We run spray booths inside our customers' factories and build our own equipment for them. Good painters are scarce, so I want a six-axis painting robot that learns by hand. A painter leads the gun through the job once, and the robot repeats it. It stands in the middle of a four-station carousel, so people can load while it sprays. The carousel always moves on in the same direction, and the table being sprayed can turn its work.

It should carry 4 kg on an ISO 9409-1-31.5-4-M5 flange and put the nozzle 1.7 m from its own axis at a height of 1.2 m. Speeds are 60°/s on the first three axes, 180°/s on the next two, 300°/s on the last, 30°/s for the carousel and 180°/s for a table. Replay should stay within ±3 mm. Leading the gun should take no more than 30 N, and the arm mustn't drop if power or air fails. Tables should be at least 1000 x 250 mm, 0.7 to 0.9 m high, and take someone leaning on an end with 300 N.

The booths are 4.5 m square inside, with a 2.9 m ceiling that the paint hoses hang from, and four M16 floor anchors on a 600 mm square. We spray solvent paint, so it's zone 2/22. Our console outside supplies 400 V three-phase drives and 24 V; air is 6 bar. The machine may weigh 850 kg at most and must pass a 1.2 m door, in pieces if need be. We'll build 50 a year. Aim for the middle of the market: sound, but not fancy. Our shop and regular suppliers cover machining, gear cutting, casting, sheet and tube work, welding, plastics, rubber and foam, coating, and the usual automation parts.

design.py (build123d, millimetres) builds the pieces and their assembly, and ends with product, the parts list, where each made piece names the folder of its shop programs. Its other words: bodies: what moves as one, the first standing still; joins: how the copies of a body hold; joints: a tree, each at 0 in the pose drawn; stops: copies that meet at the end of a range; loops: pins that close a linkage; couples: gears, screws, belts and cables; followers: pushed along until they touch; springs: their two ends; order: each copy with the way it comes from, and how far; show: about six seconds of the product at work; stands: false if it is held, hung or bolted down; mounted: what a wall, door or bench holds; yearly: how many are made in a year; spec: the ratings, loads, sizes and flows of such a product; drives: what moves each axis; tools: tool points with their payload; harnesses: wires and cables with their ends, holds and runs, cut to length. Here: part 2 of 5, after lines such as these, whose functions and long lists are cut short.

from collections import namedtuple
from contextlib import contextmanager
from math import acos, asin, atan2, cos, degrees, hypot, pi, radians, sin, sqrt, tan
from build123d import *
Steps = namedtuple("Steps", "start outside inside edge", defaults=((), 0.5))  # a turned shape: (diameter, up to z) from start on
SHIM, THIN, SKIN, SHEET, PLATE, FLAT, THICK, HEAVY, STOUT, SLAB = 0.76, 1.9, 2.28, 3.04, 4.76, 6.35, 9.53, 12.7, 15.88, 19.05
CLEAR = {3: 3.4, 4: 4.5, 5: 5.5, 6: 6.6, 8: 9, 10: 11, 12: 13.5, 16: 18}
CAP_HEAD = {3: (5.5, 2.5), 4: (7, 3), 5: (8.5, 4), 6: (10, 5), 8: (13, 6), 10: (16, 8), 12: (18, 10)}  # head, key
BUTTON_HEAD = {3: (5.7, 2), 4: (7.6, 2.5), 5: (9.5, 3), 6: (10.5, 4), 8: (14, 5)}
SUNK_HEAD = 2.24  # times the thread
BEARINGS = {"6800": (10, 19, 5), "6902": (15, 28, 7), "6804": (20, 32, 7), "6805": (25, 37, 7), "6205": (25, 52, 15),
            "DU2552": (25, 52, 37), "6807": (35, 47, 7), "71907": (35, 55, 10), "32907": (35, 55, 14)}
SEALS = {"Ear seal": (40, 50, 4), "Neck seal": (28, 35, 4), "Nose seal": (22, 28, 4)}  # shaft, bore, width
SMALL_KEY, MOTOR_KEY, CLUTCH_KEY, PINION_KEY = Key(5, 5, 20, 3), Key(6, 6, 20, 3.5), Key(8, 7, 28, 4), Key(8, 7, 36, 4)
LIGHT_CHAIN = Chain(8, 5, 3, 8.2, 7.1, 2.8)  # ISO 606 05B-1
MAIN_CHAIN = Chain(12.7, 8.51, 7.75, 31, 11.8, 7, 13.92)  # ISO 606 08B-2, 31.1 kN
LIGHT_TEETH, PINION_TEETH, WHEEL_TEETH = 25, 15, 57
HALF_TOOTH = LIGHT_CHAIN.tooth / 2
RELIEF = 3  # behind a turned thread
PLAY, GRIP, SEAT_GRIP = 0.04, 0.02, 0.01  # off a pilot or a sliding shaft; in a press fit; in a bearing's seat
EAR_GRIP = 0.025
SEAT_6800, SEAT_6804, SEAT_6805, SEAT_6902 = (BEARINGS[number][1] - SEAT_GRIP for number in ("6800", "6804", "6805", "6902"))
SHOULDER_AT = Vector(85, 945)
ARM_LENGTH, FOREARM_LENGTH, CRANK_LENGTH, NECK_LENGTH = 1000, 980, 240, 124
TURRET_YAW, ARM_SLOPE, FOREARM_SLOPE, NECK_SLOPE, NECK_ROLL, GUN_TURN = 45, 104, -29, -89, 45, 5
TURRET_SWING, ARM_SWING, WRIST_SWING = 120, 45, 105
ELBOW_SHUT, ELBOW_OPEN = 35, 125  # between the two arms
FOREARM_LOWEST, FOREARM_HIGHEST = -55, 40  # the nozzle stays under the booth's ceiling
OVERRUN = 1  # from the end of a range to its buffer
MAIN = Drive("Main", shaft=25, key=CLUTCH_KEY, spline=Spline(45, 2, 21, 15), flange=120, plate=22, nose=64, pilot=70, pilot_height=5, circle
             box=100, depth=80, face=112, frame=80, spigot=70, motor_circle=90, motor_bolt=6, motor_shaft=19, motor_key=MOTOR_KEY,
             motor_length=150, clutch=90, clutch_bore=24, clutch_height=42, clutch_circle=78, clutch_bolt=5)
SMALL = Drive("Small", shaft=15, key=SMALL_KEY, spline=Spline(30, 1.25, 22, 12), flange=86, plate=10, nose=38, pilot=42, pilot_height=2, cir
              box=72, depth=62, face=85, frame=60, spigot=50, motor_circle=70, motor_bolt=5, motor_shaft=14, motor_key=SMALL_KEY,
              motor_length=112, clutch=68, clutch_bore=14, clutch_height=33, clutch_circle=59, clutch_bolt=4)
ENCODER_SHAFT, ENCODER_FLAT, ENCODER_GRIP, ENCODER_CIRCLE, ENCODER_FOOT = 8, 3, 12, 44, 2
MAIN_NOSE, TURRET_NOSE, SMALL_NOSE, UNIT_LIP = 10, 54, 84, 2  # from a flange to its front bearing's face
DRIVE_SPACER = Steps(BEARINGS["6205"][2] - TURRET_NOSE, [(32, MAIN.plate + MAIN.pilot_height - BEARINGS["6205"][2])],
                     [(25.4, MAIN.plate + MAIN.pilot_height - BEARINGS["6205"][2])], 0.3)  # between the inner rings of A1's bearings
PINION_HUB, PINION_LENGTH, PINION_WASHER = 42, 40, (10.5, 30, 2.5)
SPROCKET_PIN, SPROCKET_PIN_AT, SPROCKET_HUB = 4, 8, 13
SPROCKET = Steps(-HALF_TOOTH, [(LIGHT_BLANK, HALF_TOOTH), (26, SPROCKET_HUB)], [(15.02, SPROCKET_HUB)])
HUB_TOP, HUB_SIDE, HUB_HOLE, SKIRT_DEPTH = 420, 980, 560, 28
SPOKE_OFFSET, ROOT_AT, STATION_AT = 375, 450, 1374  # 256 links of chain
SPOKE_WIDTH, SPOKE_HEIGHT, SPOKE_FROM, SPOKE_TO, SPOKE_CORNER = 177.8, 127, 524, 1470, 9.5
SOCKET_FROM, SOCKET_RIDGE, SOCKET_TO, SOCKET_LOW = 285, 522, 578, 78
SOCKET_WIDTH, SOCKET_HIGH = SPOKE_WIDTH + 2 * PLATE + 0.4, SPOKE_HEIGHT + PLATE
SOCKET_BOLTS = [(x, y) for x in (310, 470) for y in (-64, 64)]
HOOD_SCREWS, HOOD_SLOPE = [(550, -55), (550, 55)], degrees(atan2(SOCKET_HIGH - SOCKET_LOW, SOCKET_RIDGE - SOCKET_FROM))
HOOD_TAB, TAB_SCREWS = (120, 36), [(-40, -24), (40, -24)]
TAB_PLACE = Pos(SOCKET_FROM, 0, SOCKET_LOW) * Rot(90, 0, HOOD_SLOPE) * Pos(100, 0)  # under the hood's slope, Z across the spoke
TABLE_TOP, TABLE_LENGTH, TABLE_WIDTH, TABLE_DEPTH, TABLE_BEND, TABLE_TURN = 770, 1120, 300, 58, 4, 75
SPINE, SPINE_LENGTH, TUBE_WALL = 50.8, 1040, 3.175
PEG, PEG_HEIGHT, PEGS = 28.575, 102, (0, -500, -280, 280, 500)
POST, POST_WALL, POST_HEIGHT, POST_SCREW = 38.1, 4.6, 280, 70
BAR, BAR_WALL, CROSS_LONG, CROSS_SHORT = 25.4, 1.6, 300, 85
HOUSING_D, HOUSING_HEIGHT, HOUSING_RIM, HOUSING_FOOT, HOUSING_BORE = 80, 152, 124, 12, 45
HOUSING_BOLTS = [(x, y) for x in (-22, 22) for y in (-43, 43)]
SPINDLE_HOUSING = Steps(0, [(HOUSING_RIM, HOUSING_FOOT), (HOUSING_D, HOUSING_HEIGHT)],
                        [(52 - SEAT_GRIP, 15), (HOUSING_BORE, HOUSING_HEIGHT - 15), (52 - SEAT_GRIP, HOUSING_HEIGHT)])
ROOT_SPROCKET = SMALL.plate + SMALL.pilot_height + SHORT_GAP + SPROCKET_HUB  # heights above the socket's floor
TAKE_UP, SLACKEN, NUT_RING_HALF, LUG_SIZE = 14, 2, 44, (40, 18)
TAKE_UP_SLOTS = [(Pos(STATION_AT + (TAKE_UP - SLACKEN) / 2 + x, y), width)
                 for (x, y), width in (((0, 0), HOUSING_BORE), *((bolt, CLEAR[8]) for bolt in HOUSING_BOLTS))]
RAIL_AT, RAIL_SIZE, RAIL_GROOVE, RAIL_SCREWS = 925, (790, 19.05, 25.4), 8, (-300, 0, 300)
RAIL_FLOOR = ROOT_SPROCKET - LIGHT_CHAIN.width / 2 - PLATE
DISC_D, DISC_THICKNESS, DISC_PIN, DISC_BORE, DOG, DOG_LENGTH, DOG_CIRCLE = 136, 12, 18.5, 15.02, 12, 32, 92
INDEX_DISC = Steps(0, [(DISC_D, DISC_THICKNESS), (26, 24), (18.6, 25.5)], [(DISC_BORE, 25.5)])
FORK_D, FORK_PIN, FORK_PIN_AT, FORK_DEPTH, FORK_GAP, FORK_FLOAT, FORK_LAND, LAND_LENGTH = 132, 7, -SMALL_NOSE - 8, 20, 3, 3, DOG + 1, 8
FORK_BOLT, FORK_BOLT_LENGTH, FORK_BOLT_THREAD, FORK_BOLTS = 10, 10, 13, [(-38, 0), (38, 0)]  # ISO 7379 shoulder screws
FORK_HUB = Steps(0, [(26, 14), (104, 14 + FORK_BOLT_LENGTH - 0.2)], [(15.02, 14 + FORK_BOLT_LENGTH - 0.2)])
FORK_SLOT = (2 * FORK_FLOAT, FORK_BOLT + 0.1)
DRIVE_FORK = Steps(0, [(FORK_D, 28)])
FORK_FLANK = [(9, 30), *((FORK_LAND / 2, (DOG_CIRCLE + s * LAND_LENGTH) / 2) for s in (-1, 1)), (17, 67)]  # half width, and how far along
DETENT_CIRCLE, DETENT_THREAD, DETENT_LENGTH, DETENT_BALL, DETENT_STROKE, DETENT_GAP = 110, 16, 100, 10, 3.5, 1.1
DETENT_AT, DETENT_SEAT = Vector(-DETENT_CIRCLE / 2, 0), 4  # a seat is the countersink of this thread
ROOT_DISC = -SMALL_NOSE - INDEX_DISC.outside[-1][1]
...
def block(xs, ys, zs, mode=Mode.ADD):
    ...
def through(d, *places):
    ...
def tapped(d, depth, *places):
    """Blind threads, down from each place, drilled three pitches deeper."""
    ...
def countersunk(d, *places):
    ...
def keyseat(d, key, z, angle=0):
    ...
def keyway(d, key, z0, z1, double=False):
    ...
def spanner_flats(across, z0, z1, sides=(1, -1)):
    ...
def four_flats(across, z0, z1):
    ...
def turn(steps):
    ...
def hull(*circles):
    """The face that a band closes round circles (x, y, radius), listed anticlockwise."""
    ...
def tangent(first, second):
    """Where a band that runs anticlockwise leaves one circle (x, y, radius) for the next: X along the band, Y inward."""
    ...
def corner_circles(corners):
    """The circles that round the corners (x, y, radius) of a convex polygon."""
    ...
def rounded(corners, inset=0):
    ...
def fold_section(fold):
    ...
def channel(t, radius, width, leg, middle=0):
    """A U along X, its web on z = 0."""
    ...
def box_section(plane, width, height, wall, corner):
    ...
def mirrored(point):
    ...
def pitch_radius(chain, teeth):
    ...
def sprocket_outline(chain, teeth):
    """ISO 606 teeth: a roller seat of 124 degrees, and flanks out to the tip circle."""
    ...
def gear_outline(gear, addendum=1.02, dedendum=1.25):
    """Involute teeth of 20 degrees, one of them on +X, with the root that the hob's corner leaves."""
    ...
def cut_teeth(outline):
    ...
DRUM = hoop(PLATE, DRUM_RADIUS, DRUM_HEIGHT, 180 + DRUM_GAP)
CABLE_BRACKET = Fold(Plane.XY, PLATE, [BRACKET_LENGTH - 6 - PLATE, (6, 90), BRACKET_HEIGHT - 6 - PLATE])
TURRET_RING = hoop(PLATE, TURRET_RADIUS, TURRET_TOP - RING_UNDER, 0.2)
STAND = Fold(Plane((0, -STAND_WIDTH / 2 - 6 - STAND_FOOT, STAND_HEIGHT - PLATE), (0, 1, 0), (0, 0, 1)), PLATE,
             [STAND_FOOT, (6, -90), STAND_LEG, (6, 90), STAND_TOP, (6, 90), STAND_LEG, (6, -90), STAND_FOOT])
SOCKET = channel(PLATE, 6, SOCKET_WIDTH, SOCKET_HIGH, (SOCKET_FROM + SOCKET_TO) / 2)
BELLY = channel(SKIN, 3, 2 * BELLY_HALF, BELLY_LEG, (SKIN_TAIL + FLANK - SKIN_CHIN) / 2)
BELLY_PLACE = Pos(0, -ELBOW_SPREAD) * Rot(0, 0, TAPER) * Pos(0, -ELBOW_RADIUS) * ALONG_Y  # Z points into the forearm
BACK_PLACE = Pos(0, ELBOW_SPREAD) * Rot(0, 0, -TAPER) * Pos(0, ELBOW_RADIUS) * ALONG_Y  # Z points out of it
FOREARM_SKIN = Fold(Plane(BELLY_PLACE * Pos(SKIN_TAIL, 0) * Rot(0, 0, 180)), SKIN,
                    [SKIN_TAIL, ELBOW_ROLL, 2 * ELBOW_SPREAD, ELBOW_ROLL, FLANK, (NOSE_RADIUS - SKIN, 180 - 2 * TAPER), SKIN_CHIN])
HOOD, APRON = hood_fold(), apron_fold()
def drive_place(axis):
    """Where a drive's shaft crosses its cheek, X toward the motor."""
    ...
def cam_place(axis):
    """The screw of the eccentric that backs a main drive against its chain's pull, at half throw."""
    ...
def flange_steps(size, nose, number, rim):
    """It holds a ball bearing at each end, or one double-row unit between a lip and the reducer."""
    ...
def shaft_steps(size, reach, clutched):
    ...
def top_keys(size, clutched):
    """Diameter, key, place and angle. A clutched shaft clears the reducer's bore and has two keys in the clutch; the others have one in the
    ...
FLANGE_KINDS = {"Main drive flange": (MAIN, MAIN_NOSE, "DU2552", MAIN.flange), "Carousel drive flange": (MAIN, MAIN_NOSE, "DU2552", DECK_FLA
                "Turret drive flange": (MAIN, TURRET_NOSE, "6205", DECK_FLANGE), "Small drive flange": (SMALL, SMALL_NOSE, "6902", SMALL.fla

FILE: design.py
FLANGES = {name: flange_steps(*kind) for name, kind in FLANGE_KINDS.items()}
SHAFTS = {"Main drive shaft": shaft_steps(MAIN, MAIN_NOSE + top(MAIN_PINION) - 0.5, True),
          "Turret drive shaft": shaft_steps(MAIN, TURRET_NOSE + top(TURRET_PINION) - 0.5, True),
          "Carousel drive shaft": shaft_steps(MAIN, MAIN_NOSE + top(CAROUSEL_PINION) - 0.5, False),
          "Wrist drive shaft": shaft_steps(SMALL, CHEEK_OUT - 18, True), "Gun drive shaft": shaft_steps(SMALL, CHEEK_OUT - 4.5, True),
          "Table drive shaft": shaft_steps(SMALL, 15 - FORK_PIN_AT, False)}
PILLAR_STEPS = {"Front pillar": Steps(-12, [(8, -RELIEF), (6.2, 0), (PILLAR, COVER_GAP + COVER_DEPTH - COVER_WALL)]),
                "Rear pillar": Steps(-12, [(8, -RELIEF), (6.2, 0), (PILLAR, COVER_GAP + COVER_DEPTH - COVER_WALL - PANEL_DEPTH)])}
FLATS = {"Axle": (41, AXLE.start, -CHEEK_OUT),
         **{name: (13, top(steps) - 8, top(steps)) for name, steps in PILLAR_STEPS.items()},  # across, from, to
         **{name: (2 * ENCODER_FLAT, top(steps) - ENCODER_GRIP, top(steps), [1]) for name, steps in SHAFTS.items()}}
BIG_FLATS, SMALL_FLATS = BIG_SQUARE - SQUARE_PLAY, SMALL_SQUARE - SQUARE_PLAY
SQUARES = {"Roll sleeve": [(BIG_FLATS, ROLL_SLEEVE.start, BIG_MITRE.end)], "Roll shaft": [(BIG_FLATS, ROLL_SHAFT.start, NECK_MITRE.end)],
           "Inner shaft": [(SMALL_FLATS, INNER_SHAFT.start, SMALL_MITRE.end), (SMALL_FLATS, HEAD_SEAT, top(INNER_SHAFT))],
           "Tool flange": [(SMALL_FLATS, TOOL_FLANGE.start, SMALL_MITRE.end)]}
CRANK_EYE = polar(LEVER, CRANK_LEVER)
CRANK_LOBES = [(0, 0, CRANK_BOSS), (CRANK_EYE.X, CRANK_EYE.Y, LEVER_LOBE), (CRANK_LENGTH, 0, CRANK_TIP)]
EAR_CORNERS = [(FOOT_AT - EAR_CORNER, s * (EAR_HALF - EAR_CORNER), EAR_CORNER) for s in (-1, 1)]
EAR_DOWEL_PLACES = [Pos(FOOT_AT, y, SLAB / 2) * ALONG_X for y in EAR_DOWELS]
FOOT_DOWELS = [Vector(x, y) for x in EAR_LINES for y in EAR_DOWELS]
CRANK_BUFFER = (Rot(0, 0, FOREARM_LOWEST - OVERRUN) * tangent(*CRANK_LOBES[1:]) * Pos(94, -BUFFER / 2)).position
BUFFERS = {  # two on the left cheek for the arm's foot; the one on the right cheek stands between the crank's lower edge and its tail
    -1: [Pos(SHOULDER_AT) * Rot(0, 0, 90 + s * (ARM_SWING + OVERRUN)) * Pos(FOOT_AT + FOOT / 2, s * (FLANGE_DEPTH + BUFFER) / 2) for s in (-1, 1)],
    1: [Pos(SHOULDER_AT + CRANK_BUFFER)]}
TAIL_END = polar(TAIL_LENGTH, degrees(atan2(CRANK_BUFFER.Y, CRANK_BUFFER.X) - asin((TAIL_HALF + BUFFER / 2) / CRANK_BUFFER.length))
                 - FOREARM_HIGHEST - OVERRUN)
EAR_TOUCH = (tangent((0, 0, RIGHT_EAR_HUB), EAR_CORNERS[0]) * Pos(ELBOW_BUFFER_AT, -ELBOW_BUFFER / 2)).position
ELBOW_BUFFERS = [mirrored(EAR_TOUCH).rotate(Axis.Z, 180 - ELBOW_SHUT + OVERRUN),  # on the crank; they meet the right ear's edges
                 EAR_TOUCH.rotate(Axis.Z, 180 - ELBOW_OPEN - OVERRUN)]
PITCH_STOPS = [Vector(NECK_FROM - 1, s * (RING_HALF + BUMPER / 2)).rotate(Axis.Z, s * (WRIST_SWING + OVERRUN)) for s in (-1, 1)]
APRON_FIXING = Location(APRON.plane) * Pos(APRON_SCREW, 0) * FLIP
APRON_FIXINGS = [Pos(0, 0, z) * APRON_FIXING for z in APRON_LUGS]
CLAMP_PLACES = {name: Pos(BRACKET_LENGTH - PLATE, -x, CLAMP_HEIGHT) * ALONG_X * FLIP for name, (_, x) in CLAMPS.items()}
DOG_PLACES = circle_of(DOG_CIRCLE, 2, BASE_YAW)  # in line with the way that the carousel carries them
LOCK_PLACES = circle_of(2 * LOCK_OFFSET, 2, BASE_YAW + 90)  # the bolt stands at the first, toward the carousel's middle
LOCK_SCREWS = circle_of(LOCK_CIRCLE, 4)
RAIL_PLACES = [Pos(RAIL_AT, s * pitch_radius(LIGHT_CHAIN, LIGHT_TEETH)) for s in (-1, 1)]
FORK_SIDE = [(x, -y) for x, y in FORK_FLANK[::-1]] + FORK_FLANK
BELLY_NUTS = [Pos(x, 0, BELLY_SCREW_HEIGHT) * ALONG_Y for x in BELLY_SCREWS]
GEAR_SCREW = Pos(-BIG_MITRE.hub / 2, 0, SET_SCREW_AT) * ALONG_X * FLIP
STOP_PLACES = [Pos(polar(STOP_RADIUS, TURRET_YAW - BASE_YAW + s * STOP_ANGLE)) for s in (-1, 1)]
BOARD_POSTS = [BOARD_AT + (i * BOARD_HOLES[0] / 2, j * BOARD_HOLES[1] / 2) for i in (-1, 1) for j in (-1, 1)]


# ======== Base
def make_skid():
    with BuildPart() as skid:
        extrude(box_section(Plane.YZ.offset(BASE_REAR), SKID_WIDTH, SKID_HEIGHT, TUBE_WALL, 2 * TUBE_WALL), amount=SKID_FRONT - BASE_REAR)
    return skid.part


def make_floor_plate():
    half = SKID_OFFSET - SKID_WIDTH / 2
    with BuildPart() as plate:
        block((BASE_REAR, FLOOR_FRONT), (-half, half), (0, THICK))
        chamfer(plate.edges().filter_by(Axis.Z).group_by(Axis.X)[-1], FLOOR_FRONT - SKID_FRONT)
        through(FLOOR_HOLE, (0, 0))
        through(CLEAR[16], *circle_of(ANCHOR_GRID * sqrt(2), 4))  # M16 floor anchors
        through(8, *((STAND_AT + x, y) for x, y in STAND_SCREWS))
        through(6, BASE_EARTH_AT, PLANT_EARTH_AT)
    return plate.part


def make_drum():
    """One of the two shells between the connector panel's frame and the hatch's."""
    with BuildPart() as drum:
        extrude(fold_section(DRUM), amount=DRUM_HEIGHT / 2, both=True)
    return drum.part


def make_panel_frame():
    with BuildPart() as frame:
        with BuildSketch():
            Rectangle(FRAME_WIDTH, DRUM_HEIGHT)
            RectangleRounded(*FRAME_WINDOW, 15, mode=Mode.SUBTRACT)
        extrude(amount=FLAT)
        through(6, *PANEL_SCREWS)
    return frame.part


def drum_panel(holes):
    with BuildPart() as panel:
        with BuildSketch():
            RectangleRounded(*PANEL_SIZE, 8)
        extrude(amount=PLATE)
        through(CLEAR[6], *PANEL_SCREWS)
        for d, place in holes:
            through(d, place)
    return panel.part


def make_connector_panel():
    return drum_panel([(CONNECTOR_THREAD + 0.5, place) for place in CONNECTORS.values()]
                      + [(UNIONS[piece][1] + 0.5, place) for piece, place in AIR_INLETS.values()])


def make_hatch():
    return drum_panel([(DRUM_PORT, DRUM_PORT_AT)])


def make_cable_bracket():
    """It reaches from the connector panel toward the turret's axis, and holds the clamps of the cables that twist."""
    with BuildPart() as bracket:
        extrude(fold_section(CABLE_BRACKET), amount=BRACKET_WIDTH / 2, both=True)
        for name, (piece, _) in CLAMPS.items():
            through(GROMMETS[piece].hole, CLAMP_PLACES[name])
    return bracket.part


def make_deck():
    with BuildPart() as deck:
        rod(DECK_SIZE, 0, HEAVY - FACED)
        rod(BIG_RING_BORE - 2 * PLAY, 0, HEAVY)
        bore(SMALL_RING_RIM + 2 * PLAY, HEAVY - FACED, HEAVY)
        through(DECK_HOLE, (0, 0))
        through(10, *circle_of(BIG_RING_OUTER, RING_BOLTS))
        through(8, *circle_of(SMALL_RING_OUTER, RING_BOLTS, 22.5))
        through(STOP_PILOT + 0.4, *STOP_PLACES)
        through(22, *GREASE_HOLES)  # under the two wheels' teeth, behind the hatch
        through(12, BRUSH_PLACE)
        for place in DECK_DRIVES.values():
            through(DECK_OPENING, place)  # the pinion passes
            through(MAIN.bolt, *(place * bolt for bolt in DECK_BOLTS))
    return deck.part


def make_drive_stand():
    with BuildPart() as stand:
        extrude(fold_section(STAND), amount=STAND_LENGTH / 2, both=True)
        through(SMALL.nose + 0.6, (0, 0))
        through(CLEAR[SMALL.bolt], *circle_of(SMALL.circle, 4, 0))
        through(CLEAR[6], *((RAMP_AT, y) for y in RAMP_SCREWS))
        with BuildSketch():  # the slots set fork and cam on the stations' circle
            with Locations(*STAND_SCREWS):
                SlotCenterToCenter(TENSION_TRAVEL, CLEAR[8])
        extrude(amount=STAND_HEIGHT, mode=Mode.SUBTRACT)
    return stand.part


def make_release_cam():
    """It stands beside the fork, and lifts a table's bolt once both dogs are in the slot."""
    half = [(RAMP_HALF, 0), (RAMP_HALF, RAMP_FOOT), (RAMP_CREST, RAMP_HEIGHT)]
    with BuildPart() as cam:
        with BuildSketch():
            Polygon(*half, *((-x, y) for x, y in half[::-1]), align=None)
        extrude(amount=HEAVY)
        tapped(6, 13, *(Pos(x, 0, HEAVY / 2) * ALONG_Y * FLIP for x in RAMP_SCREWS))
    return cam.part


def make_fork_hub():
    with BuildPart() as hub:
        turn(FORK_HUB)
        with BuildSketch():
            with Locations(*FORK_BOLTS):
                SlotCenterToCenter(*FORK_SLOT)
        extrude(amount=top(FORK_HUB), mode=Mode.SUBTRACT)
        through(SPROCKET_PIN, Pos(0, 0, FORK_PIN) * ALONG_X)
    return hub.part


def make_drive_fork():
    """The slot runs along Y, with a flared mouth at each end and a land for each dog."""
    with BuildPart() as fork:
        turn(DRIVE_FORK)
        with BuildSketch(Plane.XY.offset(top(DRIVE_FORK))):
            Polygon(*FORK_SIDE, *((-x, -y) for x, y in FORK_SIDE), align=None)
        extrude(amount=-FORK_DEPTH, mode=Mode.SUBTRACT)
        tapped(8, FORK_BOLT_THREAD + 2, *(Pos(*bolt) * FLIP for bolt in FORK_BOLTS))
    return fork.part


def make_stop_post():
    return plain(STOP_POST)


def make_turret_wheel():
    with BuildPart() as wheel:
        turn(TURRET_WHEEL)
        through(CLEAR[10], *circle_of(SMALL_RING_INNER, RING_BOLTS, 22.5 + TURRET_YAW - BASE_YAW))
        cut_teeth(gear_outline(TURRET_GEAR))
    return wheel.part


def keyed_pinion(steps, outline):
    with BuildPart() as pinion:
        turn(steps)
        keyway(MAIN.shaft, PINION_KEY, steps.start, top(steps))
        cut_teeth(outline)
    return pinion.part


def make_turret_pinion():
    return keyed_pinion(TURRET_PINION, gear_outline(TURRET_PINION_GEAR))


def make_carousel_pinion():
    return keyed_pinion(CAROUSEL_PINION, gear_outline(CAROUSEL_PINION_GEAR))


# ======== Drives
def drive_flange(name):
    size, _, _, rim = FLANGE_KINDS[name]
    with BuildPart() as flange:
        turn(FLANGES[name])
        through(CLEAR[size.bolt], *circle_of(size.circle, 4))
        if rim == DECK_FLANGE:
            through(10.5, *(Rot(0, 0, -45) * bolt for bolt in DECK_BOLTS))  # wide for M8: the play sets the backlash
    return flange.part


def make_main_drive_flange():
    return drive_flange("Main drive flange")


def make_carousel_drive_flange():
    return drive_flange("Carousel drive flange")


def make_turret_drive_flange():
    return drive_flange("Turret drive flange")


def make_drive_spacer():
    return plain(DRIVE_SPACER)


def make_small_drive_flange():
    return drive_flange("Small drive flange")


def pinion_key(name):
    return MAIN.shaft, PINION_KEY, SHAFTS[name].start + PINION_LENGTH / 2, 0


def pinion_shaft(name, clutched):
    with BuildPart() as shaft:
        turn(SHAFTS[name])
        for seat in (pinion_key(name), *top_keys(MAIN, clutched)):
            keyseat(*seat)
        tapped(10, 20, Pos(0, 0, SHAFTS[name].start) * FLIP)
        if clutched:
            spanner_flats(*FLATS[name])
    return shaft.part


def make_main_drive_shaft():
    return pinion_shaft("Main drive shaft", True)


def make_turret_drive_shaft():
    return pinion_shaft("Turret drive shaft", True)


def make_carousel_drive_shaft():
    return pinion_shaft("Carousel drive shaft", False)


def pinned_shaft(name, clutched, pin):
    with BuildPart() as shaft:
        turn(SHAFTS[name])
        for seat in top_keys(SMALL, clutched):
            keyseat(*seat)
        through(SPROCKET_PIN, Pos(0, 0, pin) * ALONG_X)
        if clutched:
            spanner_flats(*FLATS[name])
    return shaft.part


def make_wrist_drive_shaft():
    return pinned_shaft("Wrist drive shaft", True, DRIVE_PINS[0])


def make_gun_drive_shaft():
    return pinned_shaft("Gun drive shaft", True, DRIVE_PINS[1])


def make_table_drive_shaft():
    return pinned_shaft("Table drive shaft", False, FORK_PIN_AT)


def make_main_pinion():
    return keyed_pinion(MAIN_PINION, sprocket_outline(MAIN_CHAIN, PINION_TEETH))


def make_sprocket():
    with BuildPart() as sprocket:
        turn(SPROCKET)
        through(SPROCKET_PIN, Pos(0, 0, SPROCKET_PIN_AT) * ALONG_X)
        cut_teeth(sprocket_outline(LIGHT_CHAIN, LIGHT_TEETH))
    return sprocket.part


def make_main_sprocket():
    with BuildPart() as sprocket:
        turn(MAIN_SPROCKET)
        through(CLEAR[8], *circle_of(SPROCKET_CIRCLE, SPROCKET_BOLTS, 0))
        through(25, *circle_of(155, 2 * SPROCKET_BOLTS, 0))
        cut_teeth(sprocket_outline(MAIN_CHAIN, WHEEL_TEETH))
    return sprocket.part


# ======== Turret
def make_turret_neck():
    with BuildPart() as neck:
        turn(TURRET_NECK)
        through(CLEAR[10], *circle_of(SMALL_RING_INNER, RING_BOLTS, 22.5))
    return neck.part


def make_turret_floor():
    with BuildPart() as floor:
        rod(2 * (TURRET_RADIUS - PLATE), 0, HEAVY)
        through(SMALL_RING_BORE, (0, 0))
        through(CLEAR[10], *circle_of(SMALL_RING_INNER, RING_BOLTS, 22.5))
        through(12, (STOP_RADIUS, 0))
    return floor.part


def make_turret_ring():
    with BuildPart() as ring:
        extrude(fold_section(TURRET_RING), amount=(TURRET_TOP - RING_UNDER) / 2, both=True)
    return ring.part

def cheek(side):
    with BuildPart() as plate:
        with BuildSketch():
            add(rounded([(x, y if k > 1 else TURRET_TOP, r) for k, (x, y, r) in enumerate(COVER_RIM)]))
            for axis, (size, on, _, direction, _) in CHEEK_DRIVES.items():
                if on == side:
                    with Locations(drive_place(axis).position):  # the slots tension the chain
                        SlotCenterToCenter(TENSION_TRAVEL, size.nose + 0.6, direction, mode=Mode.SUBTRACT)
                        with Locations(*circle_of(size.circle, 4, 0)):
                            SlotCenterToCenter(TENSION_TRAVEL, CLEAR[8], direction, mode=Mode.SUBTRACT)
        extrude(amount=HEAVY)
        through(AXLE_BORE, SHOULDER_AT)
        through(CYLINDER_PIN + 0.2, PIVOT_AT)
        through(8, *PILLARS, cam_place("A3" if side > 0 else "A2"))
        through(12, *BUFFERS[side])
        through(OUTLET_THREAD, *(place for place, on in PURGE_OUTLETS.values() if on == side))
        for piece, place, sides in PASSAGES.values():
            if side in sides:
                through(GROMMETS[piece].hole, place)
        if side > 0:
            through(3, *BOARD_POSTS)
            through(6, EARTH_AT, *(VALVE_AT + p for p in VALVE_SCREWS), *(TANK_AT + p for p in TANK_SCREWS))
        else:
            through(NOZZLE_THREAD, NOZZLE_AT)
            through(CLIP_SCREW, *(place * CLIP_FOOT for place in PILOT_CLIPS.values()))
    return plate.part


def make_left_cheek():
    return cheek(-1)


def make_right_cheek():
    return cheek(1)


def make_buffer_seat():
    return plain(BUFFER_SEAT)


def make_tension_cam():
    with BuildPart() as cam:
        with Locations((0, -CAM_THROW)):
            rod(CAM_D, 0, THICK)
        through(8.2, (0, 0))
    return cam.part


def make_apron():
    with BuildPart() as apron:
        extrude(fold_section(APRON), amount=(GAP - APRON_GAP) / 2, both=True)
        through(CLEAR[5], *APRON_FIXINGS)
    return apron.part


def make_apron_lug():
    """It stands on the turret's floor, behind an apron's foot."""
    (length, height), front = APRON_LUG, COVER_RIM[1][0]
    with BuildPart() as lug:
        block((front - length, front + length), (TURRET_TOP, TURRET_TOP + height), (0, HEAVY))
        split(bisect_by=APRON.plane.offset(PLATE))
        tapped(5, 10, Pos(0, 0, HEAVY / 2) * APRON_FIXING * Pos(0, 0, -PLATE))
    return lug.part


def cover_body(wall=0, start=0):
    """The cover's outer form, or with a wall the room inside it."""
    height = COVER_DEPTH - wall
    with BuildPart() as body:
        sections = []
        for z in (start + (height - start) * k / 4 for k in range(5)):
            circles = []
            for rim, face in zip(corner_circles(COVER_RIM), corner_circles(COVER_FACE)):
                share, drop = z / COVER_DEPTH, max(0, rim[0] - face[0])
                x, y, r = (a + (b - a) * share for a, b in zip(rim, face))
                lean = drop * (1 + COVER_CROWN * (2 * share - 1)) / COVER_DEPTH  # the front slants, so its wall is wider along X
                circles.append((x + drop * COVER_CROWN * share * (1 - share) - wall * (hypot(1, lean) - 1), y, r - wall))
            sections.append(Pos(0, 0, z) * hull(*circles))
        loft(sections)
        fillet(body.faces().sort_by(Axis.Z)[-1].edges(), COVER_EDGE - wall)
        slope = radians(PANEL_SLOPE)
        loft([Pos(0, 0, height - depth) * rounded(COVER_PANEL, depth / tan(slope) - wall * tan(slope / 2)) for depth in (PANEL_DEPTH, -1)],
             ruled=True, mode=Mode.SUBTRACT)
        floor, run = 1 + wall * tan(slope / 2), 2 * SEAM_DEPTH / tan(slope)
        with BuildSketch(Plane.XZ):
            with Locations((SEAM_AT, height - SEAM_DEPTH)):
                Polygon((-floor, 0), (floor, 0), (floor + run, 2 * SEAM_DEPTH), (-floor - run, 2 * SEAM_DEPTH), align=None)
        extrude(amount=-COVER_RIM[-1][1], mode=Mode.SUBTRACT)
    return body.part


def make_right_cover():
    outside, room = cover_body(), cover_body(COVER_WALL)
    with BuildPart() as cover:
        add(outside)
        add(room, mode=Mode.SUBTRACT)
        through(CLEAR[6], *PILLARS)
    return cover.part


def make_left_cover():
    right = make_right_cover()
    with BuildPart() as cover:
        mirror(right, Plane.XY)
    return cover.part


def make_cover_flange():
    """It bears on the gasket, and its web keeps the shell's slanted front from bowing off."""
    with BuildPart() as flange:
        with BuildSketch():
            add(rounded(COVER_RIM))
        extrude(amount=COVER_FLANGE)
        with BuildSketch() as opening:
            add(rounded(COVER_RIM, COVER_FLANGE_WIDTH))
            split(bisect_by=Plane.YZ.offset(COVER_WEB_AT), keep=Keep.BOTTOM)
            fillet(opening.vertices().group_by(Axis.X)[-1], COVER_FLANGE_WIDTH)
        extrude(amount=COVER_FLANGE, mode=Mode.SUBTRACT)
    return flange.part


def make_cover_gasket():
    with BuildPart() as gasket:
        with BuildSketch():
            add(rounded(COVER_RIM))
            add(rounded(COVER_RIM, GASKET_WIDTH), mode=Mode.SUBTRACT)
        extrude(amount=GASKET)
    return gasket.part


def pillar(name):
    with BuildPart() as post:
        turn(PILLAR_STEPS[name])
        spanner_flats(*FLATS[name])
        tapped(6, 14, (0, 0, top(PILLAR_STEPS[name])))
    return post.part


def make_front_pillar():
    return pillar("Front pillar")


def make_rear_pillar():
    return pillar("Rear pillar")


def make_junction_board():
    with BuildPart() as board:
        Box(*BOARD_SIZE, BOARD_THICKNESS, align=ON_END)
        with GridLocations(*BOARD_HOLES, 2, 2):
            Hole(1.6)
    return board.part


# ======== Shoulder
def plain(steps):
    with BuildPart() as piece:
        turn(steps)
    return piece.part


def make_axle():
    with BuildPart() as axle:
        turn(AXLE)
        spanner_flats(*FLATS["Axle"])
        tapped(12, 25, (0, 0, top(AXLE)))
    return axle.part


def make_axle_cap():
    return plain(AXLE_CAP)


def make_quill():
    return plain(QUILL)


def make_left_ear_spacer():
    return plain(QUILL_SPACERS["Left ear spacer"])


def make_idler_spacer():
    return plain(QUILL_SPACERS["Idler spacer"])


def make_right_ear_spacer():
    return plain(QUILL_SPACERS["Right ear spacer"])


def make_crank_spacer():
    return plain(QUILL_SPACERS["Crank spacer"])


def make_crank_collar():
    return plain(QUILL_SPACERS["Crank collar"])


def twin_idler(steps):
    with BuildPart() as idler:
        turn(steps)
        cut_teeth(sprocket_outline(LIGHT_CHAIN, LIGHT_TEETH))
    return idler.part


def make_shoulder_idler():
    return twin_idler(SHOULDER_IDLER)


def sprocket_carrier(steps):
    with BuildPart() as hub:
        turn(steps)
        through(CLEAR[8], *circle_of(SPROCKET_CIRCLE, SPROCKET_BOLTS, 0))
    return hub.part


def make_crank_hub():
    return sprocket_carrier(CRANK_HUB)


def make_sprocket_ring():
    return sprocket_carrier(SPROCKET_RING)


def make_crank():
    rear = ELBOW_BUFFERS[0]
    with BuildPart() as crank:
        with BuildSketch() as outline:
            add([hull(*CRANK_LOBES), hull((0, 0, TAIL_HALF), (rear.X, rear.Y, TAIL_HALF), (TAIL_END.X, TAIL_END.Y, TAIL_HALF))])
            fillet(outline.vertices().sort_by_distance(TAIL_END.normalized() * CRANK_BOSS)[:2], 6)
        extrude(amount=STOUT)
        through(SPROCKET_BORE, (0, 0))
        through(8, *circle_of(SPROCKET_CIRCLE, SPROCKET_BOLTS, 0), *ELBOW_BUFFERS)
        through(CYLINDER_PIN, CRANK_EYE)
        through(20, (CRANK_LENGTH, 0))
    return crank.part


def make_crank_pin():
    with BuildPart() as pin:
        turn(CRANK_PIN)
        tapped(10, 24, Pos(0, 0, CRANK_PIN.start) * FLIP)
    return pin.part


def make_pivot_bar():
    with BuildPart() as bar:
        turn(PIVOT_BAR)
        tapped(8, 16, Pos(0, 0, top(PIVOT_BAR)), FLIP * Pos(0, 0, top(PIVOT_BAR)))
    return bar.part


def make_pivot_spacer():
    return plain(PIVOT_SPACER)


def make_pivot_sleeve():
    return plain(PIVOT_SLEEVE)


# ======== Lower arm
def shoulder_ear(hub, lever=None):
    """Z points away from the arm's middle."""
    _, seat, width = BEARINGS["32907"]
    lobe = [(lever.X, lever.Y, LEVER_LOBE)] if lever else []
    with BuildPart() as ear:
        extrude(hull(*EAR_CORNERS, (0, 0, hub), *lobe), amount=SLAB, dir=(0, 0, 1))
        through(seat - 2 * SEAT_LIP, (0, 0))
        bore(seat - EAR_GRIP, SLAB - width, SLAB)
        chamfer(ear.faces().sort_by(Axis.Z)[-1].inner_wires()[0].edges(), SEAT_LEAD)
        through(EAR_WINDOW, EAR_WINDOW_AT)
        tapped(8, 20, *(Pos(FOOT_AT, y, SLAB / 2) * ALONG_X for y in EAR_SCREWS))
        with Locations(*EAR_DOWEL_PLACES):
            bore(EAR_DOWEL, -EAR_DOWEL_DEPTH - 4, 0)
        if lever:
            through(CYLINDER_PIN, lever)
            through(8, *circle_of(SPROCKET_CIRCLE, SPROCKET_BOLTS, 0))
    return ear.part


def make_left_ear():
    return shoulder_ear(55, polar(LEVER, -ARM_LEVER))


def make_right_ear():
    return shoulder_ear(RIGHT_EAR_HUB)


def end_plate(width, t, d, holes, dowels=()):
    """X runs across the arm, to its left; the chains pass through the window."""
    with BuildPart() as plate:
        with BuildSketch():
            RectangleRounded(width, FLANGE_DEPTH, 8)
            RectangleRounded(56, 80, 5, mode=Mode.SUBTRACT)
        extrude(amount=t)
        through(d, *holes)
        for place in dowels:
            through(EAR_DOWEL + GRIP, place)
    return plate.part


def make_arm_foot():
    return end_plate(FOOT_WIDTH, FOOT, CLEAR[8], [(x, y) for x in EAR_LINES for y in EAR_SCREWS], FOOT_DOWELS)


def make_arm_flange():
    return end_plate(FLANGE_WIDTH, THICK, CLEAR[6], FLANGE_SCREWS)


def make_head_flange():
    return end_plate(FLANGE_WIDTH, THICK, 6, FLANGE_SCREWS)


def make_arm_tube():
    with BuildPart() as tube:
        extrude(box_section(Plane.YZ.offset(TUBE_FROM), ARM_DEPTH, ARM_WIDTH, PLATE, ARM_CORNER), amount=TUBE_TO - TUBE_FROM)
        with BuildSketch(Plane(STRIP_PLACE)):
            RectangleRounded(*HAND_HOLE, 12)
        extrude(amount=-2 * PLATE, mode=Mode.SUBTRACT)
        with Locations(STRIP_PLACE), Locations(*STRIP_SCREWS):
            bore(4, -2 * PLATE, 0)
    return tube.part


def make_arm_cover():
    with BuildPart() as strip:
        with BuildSketch():
            RectangleRounded(STRIP_LENGTH, STRIP_WIDTH, 6)
        extrude(amount=SHEET)
        through(CLEAR[4], *STRIP_SCREWS)
    return strip.part


def make_head_gusset():
    with BuildPart() as gusset:
        with BuildSketch() as outline:
            Polygon((HEAD_AT, -60), (-70, -60), (-26, 26), (20, 26), (20, BRIDGE_AT), (HEAD_AT, BRIDGE_AT), align=None)
            fillet(outline.vertices().sort_by_distance((-26, 26))[0], 12)
        extrude(amount=THICK)
    return gusset.part


def make_head_bridge():
    with BuildPart() as bridge:
        with BuildSketch() as outline:
            Rectangle(2 * BRIDGE_HALF, 2 * ELBOW_EAR_OUT)
            Rectangle(-HEAD_AT, ARM_WIDTH, align=(Align.MAX, Align.CENTER))
            fillet(outline.vertices().sort_by_distance((-BRIDGE_HALF, 0))[:2], BRIDGE_CORNER)
        extrude(amount=STOUT)
        chamfer(bridge.faces().sort_by(Axis.Z)[-1].edges(), BRIDGE_BEVEL)
    return bridge.part


def make_elbow_ear():
    """X points to the bridge."""
    _, seat, width = BEARINGS["71907"]
    with BuildPart() as ear:
        with BuildSketch():
            Circle(BRIDGE_HALF)
            Rectangle(BRIDGE_AT, 2 * BRIDGE_HALF, align=(Align.MIN, Align.CENTER))
        extrude(amount=HEAVY)
        through(seat - 2 * SEAT_LIP, (0, 0))
        bore(seat - EAR_GRIP, HEAVY - width, HEAVY)
        chamfer(ear.faces().sort_by(Axis.Z)[-1].inner_wires()[0].edges(), SEAT_LEAD)
    return ear.part


def make_elbow_shaft():
    with BuildPart() as shaft:
        turn(ELBOW_SHAFT)
        through(SPROCKET_PIN, *(Pos(0, 0, z) * ALONG_X for z in (ELBOW_PIN_AT, FOREARM_CHAINS["A6"] + SPROCKET_PIN_AT)))
    return shaft.part


def make_elbow_sprocket():
    with BuildPart() as sprocket:
        turn(ELBOW_SPROCKET)
        through(SPROCKET_PIN, Pos(0, 0, ELBOW_PIN_AT) * ALONG_X)
        cut_teeth(sprocket_outline(LIGHT_CHAIN, LIGHT_TEETH))
    return sprocket.part


def make_elbow_idler():
    return twin_idler(ELBOW_IDLER)


def make_elbow_spacer():
    return plain(ELBOW_SPACER)


def make_short_spacer():
    return plain(SHAFT_SPACERS["Short"])


def make_long_spacer():
    return plain(SHAFT_SPACERS["Long"])


# ======== Forearm
def make_forearm_side():
    with BuildPart() as side:
        extrude(hull((0, ELBOW_SPREAD, ELBOW_RADIUS), (0, -ELBOW_SPREAD, ELBOW_RADIUS), (FOREARM_LENGTH, 0, NOSE_RADIUS)), amount=PLATE, dir=(0, 0, 1))
        with Locations((0, 0), (FOREARM_LENGTH, 0)):
            through(TRUNNION_PILOT, (0, 0))
            through(4, *circle_of(TRUNNION_CIRCLE, TRUNNION_SCREWS, 0))
        with Locations((FOREARM_LENGTH, 0)):
            through(CLEAR[4], *PITCH_STOPS)
        with Locations((CRANK_LENGTH, 0)):
            through(BOSS_PILOT, (0, 0))
            through(4, *circle_of(BOSS_CIRCLE, 4))
        through(CLEAR[5], *((BELLY_PLACE * place).position for place in BELLY_NUTS))
    return side.part


def make_forearm_skin():
    with BuildPart() as skin:
        extrude(fold_section(FOREARM_SKIN), amount=FOREARM_IN, both=True)
        with BuildSketch(Plane.YZ.offset(2 * SKIN_TAIL)):  # the lower arm's slot
            with Locations((12, 0)):
                RectangleRounded(140, ELBOW_SLOT, 6, align=(Align.MAX, Align.CENTER))
        extrude(amount=-2 * ELBOW_RADIUS, mode=Mode.SUBTRACT)
        with BuildSketch(Plane(BACK_PLACE * Pos(FLANK, 0, 1))):  # the pitch ring's slot
            SlotCenterToCenter(2 * NOSE_SLOT_END, 2 * RING_HALF + 3)
        extrude(amount=-NOSE_RADIUS, mode=Mode.SUBTRACT)
        block((FOREARM_LENGTH - 2 * SKIN_CHIN, FOREARM_LENGTH + 2 * NOSE_RADIUS), (-2 * NOSE_RADIUS, 10), (-RING_HALF - 1.5, RING_HALF + 1.5), Mode.SUBTRACT)
        with Locations(*(BACK_PLACE * place * CLIP_FOOT for place in FOREARM_CLIPS)):
            bore(CLINCH_HOLE, -2 * SKIN, 1)
    return skin.part


def make_belly_cover():
    with BuildPart() as cover:
        extrude(fold_section(BELLY), amount=(FLANK - SKIN_CHIN - SKIN_TAIL) / 2 - 1, both=True)
        with BuildSketch():
            RectangleRounded(2 * ELBOW_SLOT_END, ELBOW_SLOT, 8)
        extrude(amount=SKIN, mode=Mode.SUBTRACT)
        through(CLINCH_HOLE, *BELLY_NUTS)
    return cover.part


def make_trunnion():
    with BuildPart() as trunnion:
        turn(TRUNNION)
        through(CLEAR[4], *circle_of(TRUNNION_CIRCLE, TRUNNION_SCREWS, 0))
    return trunnion.part


def make_trunnion_shim():
    """Its gauge is picked at assembly, to take the bearings' end play out."""
    with BuildPart() as shim:
        rod(TRUNNION_RIM, 0, SHIM)
        through(TRUNNION_PILOT + 0.4, (0, 0))
        through(CLEAR[4], *circle_of(TRUNNION_CIRCLE, TRUNNION_SCREWS, 0))
    return shim.part


def make_stop_bar():
    with BuildPart() as bar:
        turn(STOP_BAR)
        tapped(4, 9, Pos(0, 0, top(STOP_BAR)), FLIP * Pos(0, 0, top(STOP_BAR)))
    return bar.part


def make_pin_boss():
    with BuildPart() as boss:
        turn(PIN_BOSS)
        through(CLEAR[4], *circle_of(BOSS_CIRCLE, 4))
        with Locations(Pos(0, 0, BOSS_SCREW_AT) * ALONG_X):
            bore(6, 0, 20)
    return boss.part


def make_yoke_pin():
    with BuildPart() as pin:
        turn(YOKE_PIN)
        tapped(10, 24, Pos(0, 0, top(YOKE_PIN)), FLIP * Pos(0, 0, top(YOKE_PIN)))
    return pin.part


def make_yoke():
    outer, inner, tip = YOKE_HALF + YOKE_MEMBER / 2, YOKE_HALF - YOKE_MEMBER / 2, ARM_LENGTH - YOKE_END
    under, over = YOKE_BAR - YOKE_MEMBER / 2, YOKE_BAR + YOKE_MEMBER / 2
    spread = (outer - YOKE_STEM / 2) / (under - YOKE_FORK)
    window = outer - YOKE_MEMBER * hypot(1, spread)
    half = [(YOKE_END, YOKE_STEM / 2), (YOKE_FORK, YOKE_STEM / 2), (under, outer), (tip, outer), (tip, inner), (over, inner)]
    with BuildPart() as yoke:
        with BuildSketch() as outline:
            Polygon(*((x, -y) for x, y in half), *half[::-1], align=None)
            Polygon((under - window / spread, 0), (under, -window), (under, window), align=None, mode=Mode.SUBTRACT)
            fillet(outline.vertices().filter_by_position(Axis.X, YOKE_FORK - 1, over + 1), 12)
        extrude(amount=SLAB / 2, both=True)
        tapped(10, 22, Pos(YOKE_END, 0) * ALONG_X * FLIP, *(Pos(tip, y) * ALONG_X for y in (-YOKE_HALF, YOKE_HALF)))
    return yoke.part


# ======== Wrist
def pitch_ring_outline(neck):
    with BuildSketch(mode=Mode.PRIVATE) as outline:
        Circle(NOSE_RADIUS)
        Rectangle(neck, 2 * RING_HALF, align=(Align.MIN, Align.CENTER))
        fillet(outline.vertices().filter_by_position(Axis.X, 1, NOSE_RADIUS - 1), 11)
    return outline.sketch


def make_pitch_ring():
    """X runs down the neck."""
    with BuildPart() as ring:
        extrude(pitch_ring_outline(NECK_FROM), amount=RING_HALF, both=True)
        with Locations(ALONG_X):
            rod(NECK_D, NECK_FROM, NECK_MOUTH)
            bore(SEAT_6805, NECK_MITRE.end, NECK_MOUTH)
            bore(NECK_MITRE.hub + 1, 0, NECK_MOUTH)
            tapped(3, 9, *circle_of(NECK_CIRCLE, 4, z=NECK_MOUTH))
        through(RING_BORE, (0, 0))
        with Locations(Location(), FLIP):
            tapped(4, 9, *circle_of(CAP_CIRCLE, 4, z=RING_HALF))
    return ring.part


def make_pitch_cap():
    with BuildPart() as cap:
        turn(PITCH_CAP)
        through(CLEAR[4], *circle_of(CAP_CIRCLE, 4))
        tapped(4, 9, *circle_of(WRIST_SPROCKET_CIRCLE, 4, z=IDLER_OUT - 2 * HALF_TOOTH))
    return cap.part


def make_pitch_sprocket():
    with BuildPart() as sprocket:
        turn(PITCH_SPROCKET)
        through(CLEAR[4], *circle_of(WRIST_SPROCKET_CIRCLE, 4))
        cut_teeth(sprocket_outline(LIGHT_CHAIN, LIGHT_TEETH))
    return sprocket.part


def make_roll_cap():
    with BuildPart() as cap:
        turn(ROLL_CAP)
        through(CLEAR[4], *circle_of(CAP_CIRCLE, 4))
        with Locations(GEAR_SCREW):  # the way to the mitre gear's set screw
            bore(CLEAR[4], 0, NOSE_RADIUS)
    return cap.part


def make_roll_sleeve():
    with BuildPart() as sleeve:
        turn(ROLL_SLEEVE)
        four_flats(*SQUARES["Roll sleeve"][0])
        cut_teeth(sprocket_outline(LIGHT_CHAIN, LIGHT_TEETH))
    return sleeve.part


def make_wrist_shaft():
    with BuildPart() as shaft:
        turn(CROSS_SHAFT)
        bore(2 * BUSH_JOURNAL, *BUSH_SPAN)
        rod(BUSH_JOURNAL, *BUSH_SPAN)
        through(SPROCKET_PIN, Pos(0, 0, FOREARM_CHAINS["A6"] + SPROCKET_PIN_AT) * ALONG_X)
        through(MITRE_PIN, Pos(0, 0, -MITRE_PIN_AT) * ALONG_X)
    return shaft.part


def make_neck_spacer():
    return plain(NECK_SPACER)


def make_neck_ring():
    with BuildPart() as ring:
        turn(NECK_RING)
        countersunk(3, *circle_of(NECK_CIRCLE, 4, z=top(NECK_RING)))
    return ring.part


def make_roll_shaft():
    with BuildPart() as shaft:
        turn(ROLL_SHAFT)
        four_flats(*SQUARES["Roll shaft"][0])
        countersunk(3, *(place * FLIP for place in circle_of(HEAD_CIRCLE, 4, 0, HEAD_SEAT - 4)))
    return shaft.part


def make_inner_shaft():
    with BuildPart() as shaft:
        turn(INNER_SHAFT)
        for square in SQUARES["Inner shaft"]:
            four_flats(*square)
        tapped(4, 9, Pos(0, 0, top(INNER_SHAFT)), Pos(0, 0, INNER_SHAFT.start) * FLIP)
    return shaft.part


def make_wrist_head():
    """Z is the gun's axis; the neck stands on the flat toward -X."""
    with BuildPart() as head:
        rod(HEAD_D, WRIST_HEAD.start, HEAD_FRONT)
        fillet(head.edges().sort_by(Axis.Z)[0], HEAD_DOME)
        bore(HEAD_BORE, HEAD_BACK, HEAD_FRONT)
        chamfer(head.faces().sort_by(Axis.Z)[-1].edges(), WRIST_HEAD.edge)
        split(bisect_by=Plane.YZ.offset(-HEAD_FLAT))
        tapped(3, 8, *circle_of(HEAD_CIRCLE, 4, z=HEAD_FRONT))
        with Locations(ALONG_X * FLIP):
            bore(HEAD_PORT, 0, HEAD_D)
            tapped(3, 7, *circle_of(HEAD_CIRCLE, 4, z=HEAD_FLAT))
    return head.part

def make_head_nose():
    with BuildPart() as nose:
        turn(HEAD_NOSE)
        countersunk(3, *circle_of(HEAD_CIRCLE, 4, z=HEAD_FRONT + 4))
    return nose.part


def make_nose_spacer():
    return plain(NOSE_SPACER)


def make_tool_flange():
    with BuildPart() as flange:
        turn(TOOL_FLANGE)
        four_flats(*SQUARES["Tool flange"][0])
        tapped(4, 9, Pos(0, 0, TOOL_FLANGE.start) * FLIP)
        through(5, *circle_of(TOOL_CIRCLE, 4))
        through(TOOL_DOWEL, DOWEL_AT)
    return flange.part


def make_gun_bracket():
    with BuildPart() as bracket:
        extrude(hull((0, 0, 23), (GUN_OFFSET, 0, 24), *((x, y, 10) for x, y in HANDLE_HOLES)), amount=FLAT, dir=(0, 0, 1))
        through(HANDLE_PIN, *HANDLE_HOLES)
        through(CLEAR[5], *circle_of(TOOL_CIRCLE, 4))
        through(TOOL_DOWEL + 0.1, DOWEL_AT)
        through(CLEAR[6], *(Pos(GUN_OFFSET, 0) * place for place in circle_of(GUN_SCREWS, 2, 90)))
    return bracket.part


# ======== Carousel
QUARTERS = [Rot(0, 0, 90 * k) for k in range(4)]
SPOKES = [quarter * Pos(0, -SPOKE_OFFSET) for quarter in QUARTERS]


def make_hub_plate():
    with BuildPart() as plate:
        with BuildSketch():
            RectangleRounded(HUB_SIDE, HUB_SIDE, PLATE)
            Circle(HUB_HOLE / 2, mode=Mode.SUBTRACT)
        extrude(amount=HEAVY)
        bore(BIG_RING_RIM + 2 * PLAY, 0, FACED)
        countersunk(10, *circle_of(BIG_RING_INNER, RING_BOLTS, BASE_YAW, HEAVY))
        with Locations(*SPOKES):
            through(10, *SOCKET_BOLTS)
            with Locations((ROOT_AT, 0)):
                through(SMALL.nose + 1, (0, 0))
                through(SMALL.bolt, *circle_of(SMALL.circle, 4))
                through(DETENT_THREAD, DETENT_AT)
                through(6, *(LOCK_PLACES[0] * screw for screw in LOCK_SCREWS))
    return plate.part


def make_hub_skirt():
    with BuildPart() as skirt:
        Box(HUB_SIDE - 2 * PLATE - 1, SKIRT_DEPTH, PLATE, align=ON_END)
    return skirt.part


def make_spoke_socket():
    with BuildPart() as socket:
        extrude(fold_section(SOCKET), amount=(SOCKET_TO - SOCKET_FROM) / 2, both=True)
        with BuildSketch(Plane.XZ):
            Polygon((SOCKET_FROM, SOCKET_LOW - 2), (SOCKET_RIDGE + 2, SOCKET_HIGH), (SOCKET_FROM, SOCKET_HIGH), align=None)
        extrude(amount=SOCKET_WIDTH, both=True, mode=Mode.SUBTRACT)
        through(CLEAR[10], *SOCKET_BOLTS)
        with Locations((ROOT_AT, 0)):
            through(SMALL.nose + 1, (0, 0))
            through(CLEAR[SMALL.bolt], *circle_of(SMALL.circle, 4))
            through(CLEAR[DETENT_THREAD], DETENT_AT)
        with Locations(TAB_PLACE):
            through(CLEAR[5], *TAB_SCREWS)
    return socket.part


def make_spoke():
    with BuildPart() as spoke:
        extrude(box_section(Plane.YZ.offset(SPOKE_FROM), SPOKE_WIDTH, SPOKE_HEIGHT, PLATE, SPOKE_CORNER), amount=SPOKE_TO - SPOKE_FROM)
        with BuildSketch():  # the housing's foot covers the slots wherever it stands
            for place, width in TAKE_UP_SLOTS:
                with Locations(place):
                    SlotCenterToCenter(TAKE_UP + SLACKEN, width)
        extrude(amount=SPOKE_HEIGHT, mode=Mode.SUBTRACT)
        with Locations(*RAIL_PLACES), Locations(*((x, 0) for x in RAIL_SCREWS)):  # wide for M5: the rails grow when warm
            bore(CLEAR[6], -SPOKE_HEIGHT, 0)
        with Locations(*HOOD_SCREWS):
            bore(5, 0, SPOKE_HEIGHT)
    return spoke.part


def make_chain_rail():
    with BuildPart() as rail:
        Box(*RAIL_SIZE, align=ON_END)
        with Locations((0, 0, RAIL_FLOOR)):
            Box(RAIL_SIZE[0], RAIL_GROOVE, RAIL_SIZE[2], align=ON_END, mode=Mode.SUBTRACT)
        tapped(5, 13, *(Pos(x, 0) * FLIP for x in RAIL_SCREWS))
    return rail.part


def make_tension_lug():
    """It hangs from the spoke's top wall, Y downward."""
    with BuildPart() as lug:
        Box(*LUG_SIZE, THICK, align=(Align.CENTER, Align.MIN, Align.MIN))
        through(CLEAR[6], (0, HEAVY / 2))
    return lug.part


def make_hood():
    with BuildPart() as hood:
        extrude(fold_section(HOOD), amount=SOCKET_WIDTH / 2, both=True)
        through(CLEAR[5], *((x, y, SOCKET_HIGH) for x, y in HOOD_SCREWS))
    return hood.part


def make_hood_tab():
    with BuildPart() as tab:
        Box(*HOOD_TAB, PLATE, align=(Align.CENTER, Align.MAX, Align.MIN))
        through(5, *TAB_SCREWS)
    return tab.part


def make_root_shaft():
    with BuildPart() as shaft:
        turn(ROOT_SHAFT)
        through(SPROCKET_PIN, Pos(0, 0, ROOT_DISC + DISC_PIN) * ALONG_X)
        keyseat(*LIMITER_SEAT)
        tapped(6, 15, (0, 0, top(ROOT_SHAFT)))
    return shaft.part


def make_index_disc():
    with BuildPart() as disc:
        turn(INDEX_DISC)
        through(DOG - GRIP, *DOG_PLACES)
        through(LOCK_NOTCH, *LOCK_PLACES)
        countersunk(DETENT_SEAT, *circle_of(DETENT_CIRCLE, 2, 0, DISC_THICKNESS))
        through(SPROCKET_PIN, Pos(0, 0, DISC_PIN) * ALONG_X)
    return disc.part


def make_lock_guide():
    with BuildPart() as guide:
        turn(LOCK_GUIDE)
        through(CLEAR[6], *LOCK_SCREWS)
    return guide.part


def make_lock_bolt():
    """The head stands in a notch of the index disc; the tip under it rides up the release cam."""
    with BuildPart() as bolt:
        turn(LOCK_BOLT)
        tapped(8, 16, (0, 0, top(LOCK_BOLT)))
    return bolt.part


def make_lock_spring():
    return make_ring(LOCK_SPRING_D - 2 * LOCK_WIRE, LOCK_SPRING_D, LOCK_FITTED)


def make_lifted_lock_spring():
    """The same spring, at the station that stands over the release cam."""
    return make_ring(LOCK_SPRING_D - 2 * LOCK_WIRE, LOCK_SPRING_D, LOCK_FITTED - LOCK_LIFT)


def make_spindle_housing():
    with BuildPart() as housing:
        turn(SPINDLE_HOUSING)
        through(CLEAR[8], *HOUSING_BOLTS)
    return housing.part


def make_nut_ring():
    with BuildPart() as ring:
        with BuildSketch():
            Circle(HOUSING_RIM / 2)
            Rectangle(2 * NUT_RING_HALF, 2 * HOUSING_RIM, mode=Mode.INTERSECT)
        extrude(amount=HEAVY)
        through(HOUSING_BORE, (0, 0))
        through(8, *HOUSING_BOLTS)
        with Locations(Pos(0, 0, HEAVY / 2) * ALONG_X):  # for the tensioning screw
            bore(6, 0, NUT_RING_HALF)
    return ring.part


def make_drag_disc():
    with BuildPart() as disc:
        rod(HOUSING_D, 0, FLAT)
        through(SPINDLE.outside[2][0] + 0.4, (0, 0))
    return disc.part


def make_spindle():
    with BuildPart() as spindle:
        turn(SPINDLE)
        through(SPROCKET_PIN, Pos(0, 0, ROOT_SPROCKET + SPROCKET_PIN_AT) * ALONG_X)
    return spindle.part


def make_table():
    """A tray with open corners, drawn upside down."""
    corner = 2 * (TABLE_BEND + SHEET)
    with BuildPart() as table:
        extrude(fold_section(channel(SHEET, TABLE_BEND, TABLE_WIDTH, TABLE_DEPTH)), amount=(TABLE_LENGTH - corner) / 2, both=True)
        extrude(Rot(0, 0, 90) * fold_section(channel(SHEET, TABLE_BEND, TABLE_LENGTH, TABLE_DEPTH)), amount=(TABLE_WIDTH - corner) / 2, both=True)
    return table.part


def make_table_spine():
    with BuildPart() as spine:
        extrude(box_section(Plane.YZ, SPINE, SPINE, TUBE_WALL, 2 * TUBE_WALL), amount=SPINE_LENGTH / 2, both=True)
        through(25, (0, 0))
    return spine.part


def make_peg():
    with BuildPart() as peg:
        rod(PEG, 0, PEG_HEIGHT)
        through(PEG - 2 * TUBE_WALL, (0, 0))
    return peg.part


def make_fixture_post():
    with BuildPart() as post:
        extrude(box_section(Plane.XY, POST, POST, POST_WALL, 1.5 * POST_WALL), amount=POST_HEIGHT)
        with Locations(Pos(0, 0, POST_SCREW) * ALONG_X):
            bore(5, 0, POST)
    return post.part


def fixture_bar(length):
    with BuildPart() as bar:
        extrude(box_section(Plane.YZ, BAR, BAR, BAR_WALL, 2 * BAR_WALL), amount=length / 2, both=True)
    return bar.part


def make_long_bar():
    return fixture_bar(CROSS_LONG)


def make_short_bar():
    return fixture_bar(CROSS_SHORT)


# ======== Bought parts
def hex_socket(across, z0, z1):
    with BuildSketch(Plane.XY.offset(z0), mode=Mode.PRIVATE) as hexagon:
        RegularPolygon(across / 2, 6, major_radius=False)
    extrude(hexagon.sketch, amount=z1 - z0, mode=Mode.SUBTRACT)


def make_screw(kind, d, length):
    with BuildPart() as screw:
        rod(d, -length, 0)
        if kind == "Cap":
            rod(CAP_HEAD[d][0], 0, d)
            hex_socket(CAP_HEAD[d][1], 0.45 * d, d)
        elif kind == "Button":
            head, key = BUTTON_HEAD[d]
            Cone(head / 2, 0.7 * key, 0.55 * d, align=ON_END)
            hex_socket(key, 0.2 * d, d)
        elif kind == "Hex":
            with BuildSketch():
                RegularPolygon(0.75 * d, 6, major_radius=False)
            extrude(amount=0.625 * d)
        elif kind == "Sunk":
            Cone(d / 2, SUNK_HEAD * d / 2, (SUNK_HEAD - 1) * d / 2, align=(Align.CENTER, Align.CENTER, Align.MAX))
            hex_socket(round(0.6 * d), -0.44 * d, 0)
        else:
            hex_socket(d / 2, -0.4 * d, 0)
    return screw.part


def make_ring(inside, outside, width):
    """Washers, shims, bushes, spring pins as driven shut, and with no inside a dowel pin."""
    with BuildPart() as ring:
        rod(outside, 0, width)
        if inside:
            through(inside, (0, 0))
    return ring.part


def make_bearing(number, ring):
    inside, outside, width = BEARINGS[number]
    land, track = (inside + share * (outside - inside) for share in (0.26, 0.48))
    if ring == "inner":
        return plain(Steps(0, [(land, 0.25 * width), (track, 0.75 * width), (land, width)], [(inside, width)], 0.3))
    return plain(Steps(0, [(outside, width)], [(land + 0.1, 0.25 * width - 0.02), (track + 0.1, 0.75 * width + 0.02), (land + 0.1, width)], 0.3))


def make_seal(name):
    """A radial lip seal as fitted, its open side on z = 0."""
    shaft, seat, width = SEALS[name]
    return plain(Steps(0, [(seat + GRIP, width)], [(seat - 3, width - 1.5), (shaft, width)], 0.2))


def make_key(size):
    with BuildPart() as key:
        with BuildSketch():
            SlotOverall(size.length, size.width)
        extrude(amount=size.height)
    return key.part


def thin_nut(d, across, height=None):
    with BuildPart() as nut:
        with BuildSketch():
            RegularPolygon(across / 2, 6, major_radius=False)
            Circle(d / 2, mode=Mode.SUBTRACT)
        extrude(amount=height or d / 2)
    return nut.part


def make_lock_nut():
    return thin_nut(10, 16)


def make_inlet_nut():
    return thin_nut(12, 18)


def make_air_inlet_nut():
    return thin_nut(16, 24)


def make_connector_nut():
    return thin_nut(CONNECTOR_THREAD, 24, 5)


def make_chain(chain, first, second, centres, turnbuckle=False):
    """Side plates and rollers round two sprockets; a long chain that only runs to and fro has a turnbuckle in one strand."""
    def loop(out):
        return hull((0, 0, pitch_radius(chain, first) + out), (centres, 0, pitch_radius(chain, second) + out))
    line = loop(0).outer_wire()
    links = round(line.length / chain.pitch)
    plates = Face(loop(chain.height / 2).outer_wire(), [loop(-chain.height / 2).outer_wire()])
    with BuildPart() as band:
        for s in (-1, 1):
            extrude(Pos(0, 0, s * (chain.row + chain.inner) / 2) * plates, amount=(chain.width - chain.row - chain.inner) / 2, dir=(0, 0, s))
        if chain.row:
            extrude(plates, amount=(chain.row - chain.inner) / 2, both=True)
        with Locations(*(line @ (k / links) for k in range(links))):
            Cylinder(chain.roller / 2, chain.row + chain.inner + 1)
        if turnbuckle:
            with Locations(Pos(centres / 2, -pitch_radius(chain, first)) * ALONG_X):
                Cylinder(5.8, 44)
    return band.part


def mitre_gear(gear, d, phase, square=None):
    """A straight mitre gear, its cone's apex at the origin and a gap at phase pitches from +X; on four flats, or pinned."""
    m = MITRE_MODULE
    cone = m * gear.teeth / sqrt(2)
    toe = 1 - gear.face / cone

    def on_cone(height, across=0, share=1):
        return Vector((cone + height * m) / sqrt(2), across * m, (cone - height * m) / sqrt(2)) * share
    dish, boss = on_cone(-1.6, 0, toe), (d + 2.8) / 2
    big = gear.teeth == BIG_MITRE.teeth  # a small gear lies in its dish
    front = [(0, 0, MITRE_DISH), (dish.X + dish.Z - MITRE_DISH, 0, MITRE_DISH)] if big else [(0, 0, MITRE_FRONT), (dish.X, 0, MITRE_FRONT)]
    blank = [*front, on_cone(1, 0, toe), on_cone(1), (m * gear.teeth - gear.back, 0, gear.back), (gear.hub / 2, 0, gear.back),
             (gear.hub / 2, 0, gear.end - 0.5), (boss, 0, gear.end - 0.5), (boss, 0, gear.end), (0, 0, gear.end)]
    flank = [(-1.25, 0.45), (0, 0.82), (1.2, 1.46)]
    gap = Solid.make_loft([Wire.make_polygon([on_cone(h, s * w, share) for s in (1, -1) for h, w in flank[::s]]) for share in (toe - 0.1, 1.1)])
    with BuildPart() as wheel:
        revolve(Face(Wire.make_polygon(blank)), Axis.Z)
        add([gap.rotate(Axis.Z, 360 * (k + phase) / gear.teeth) for k in range(gear.teeth)], mode=Mode.SUBTRACT)
        with BuildSketch():
            Circle(d / 2 + 0.01)
            if square:
                Rectangle(square + 0.02, square + 0.02, mode=Mode.INTERSECT)
        extrude(amount=gear.end, mode=Mode.SUBTRACT)
        if big:
            with Locations(GEAR_SCREW):
                bore(4, -gear.hub / 2, 0)
        if not square:
            through(MITRE_PIN, Pos(0, 0, MITRE_PIN_AT) * ALONG_X)
    return wheel.part
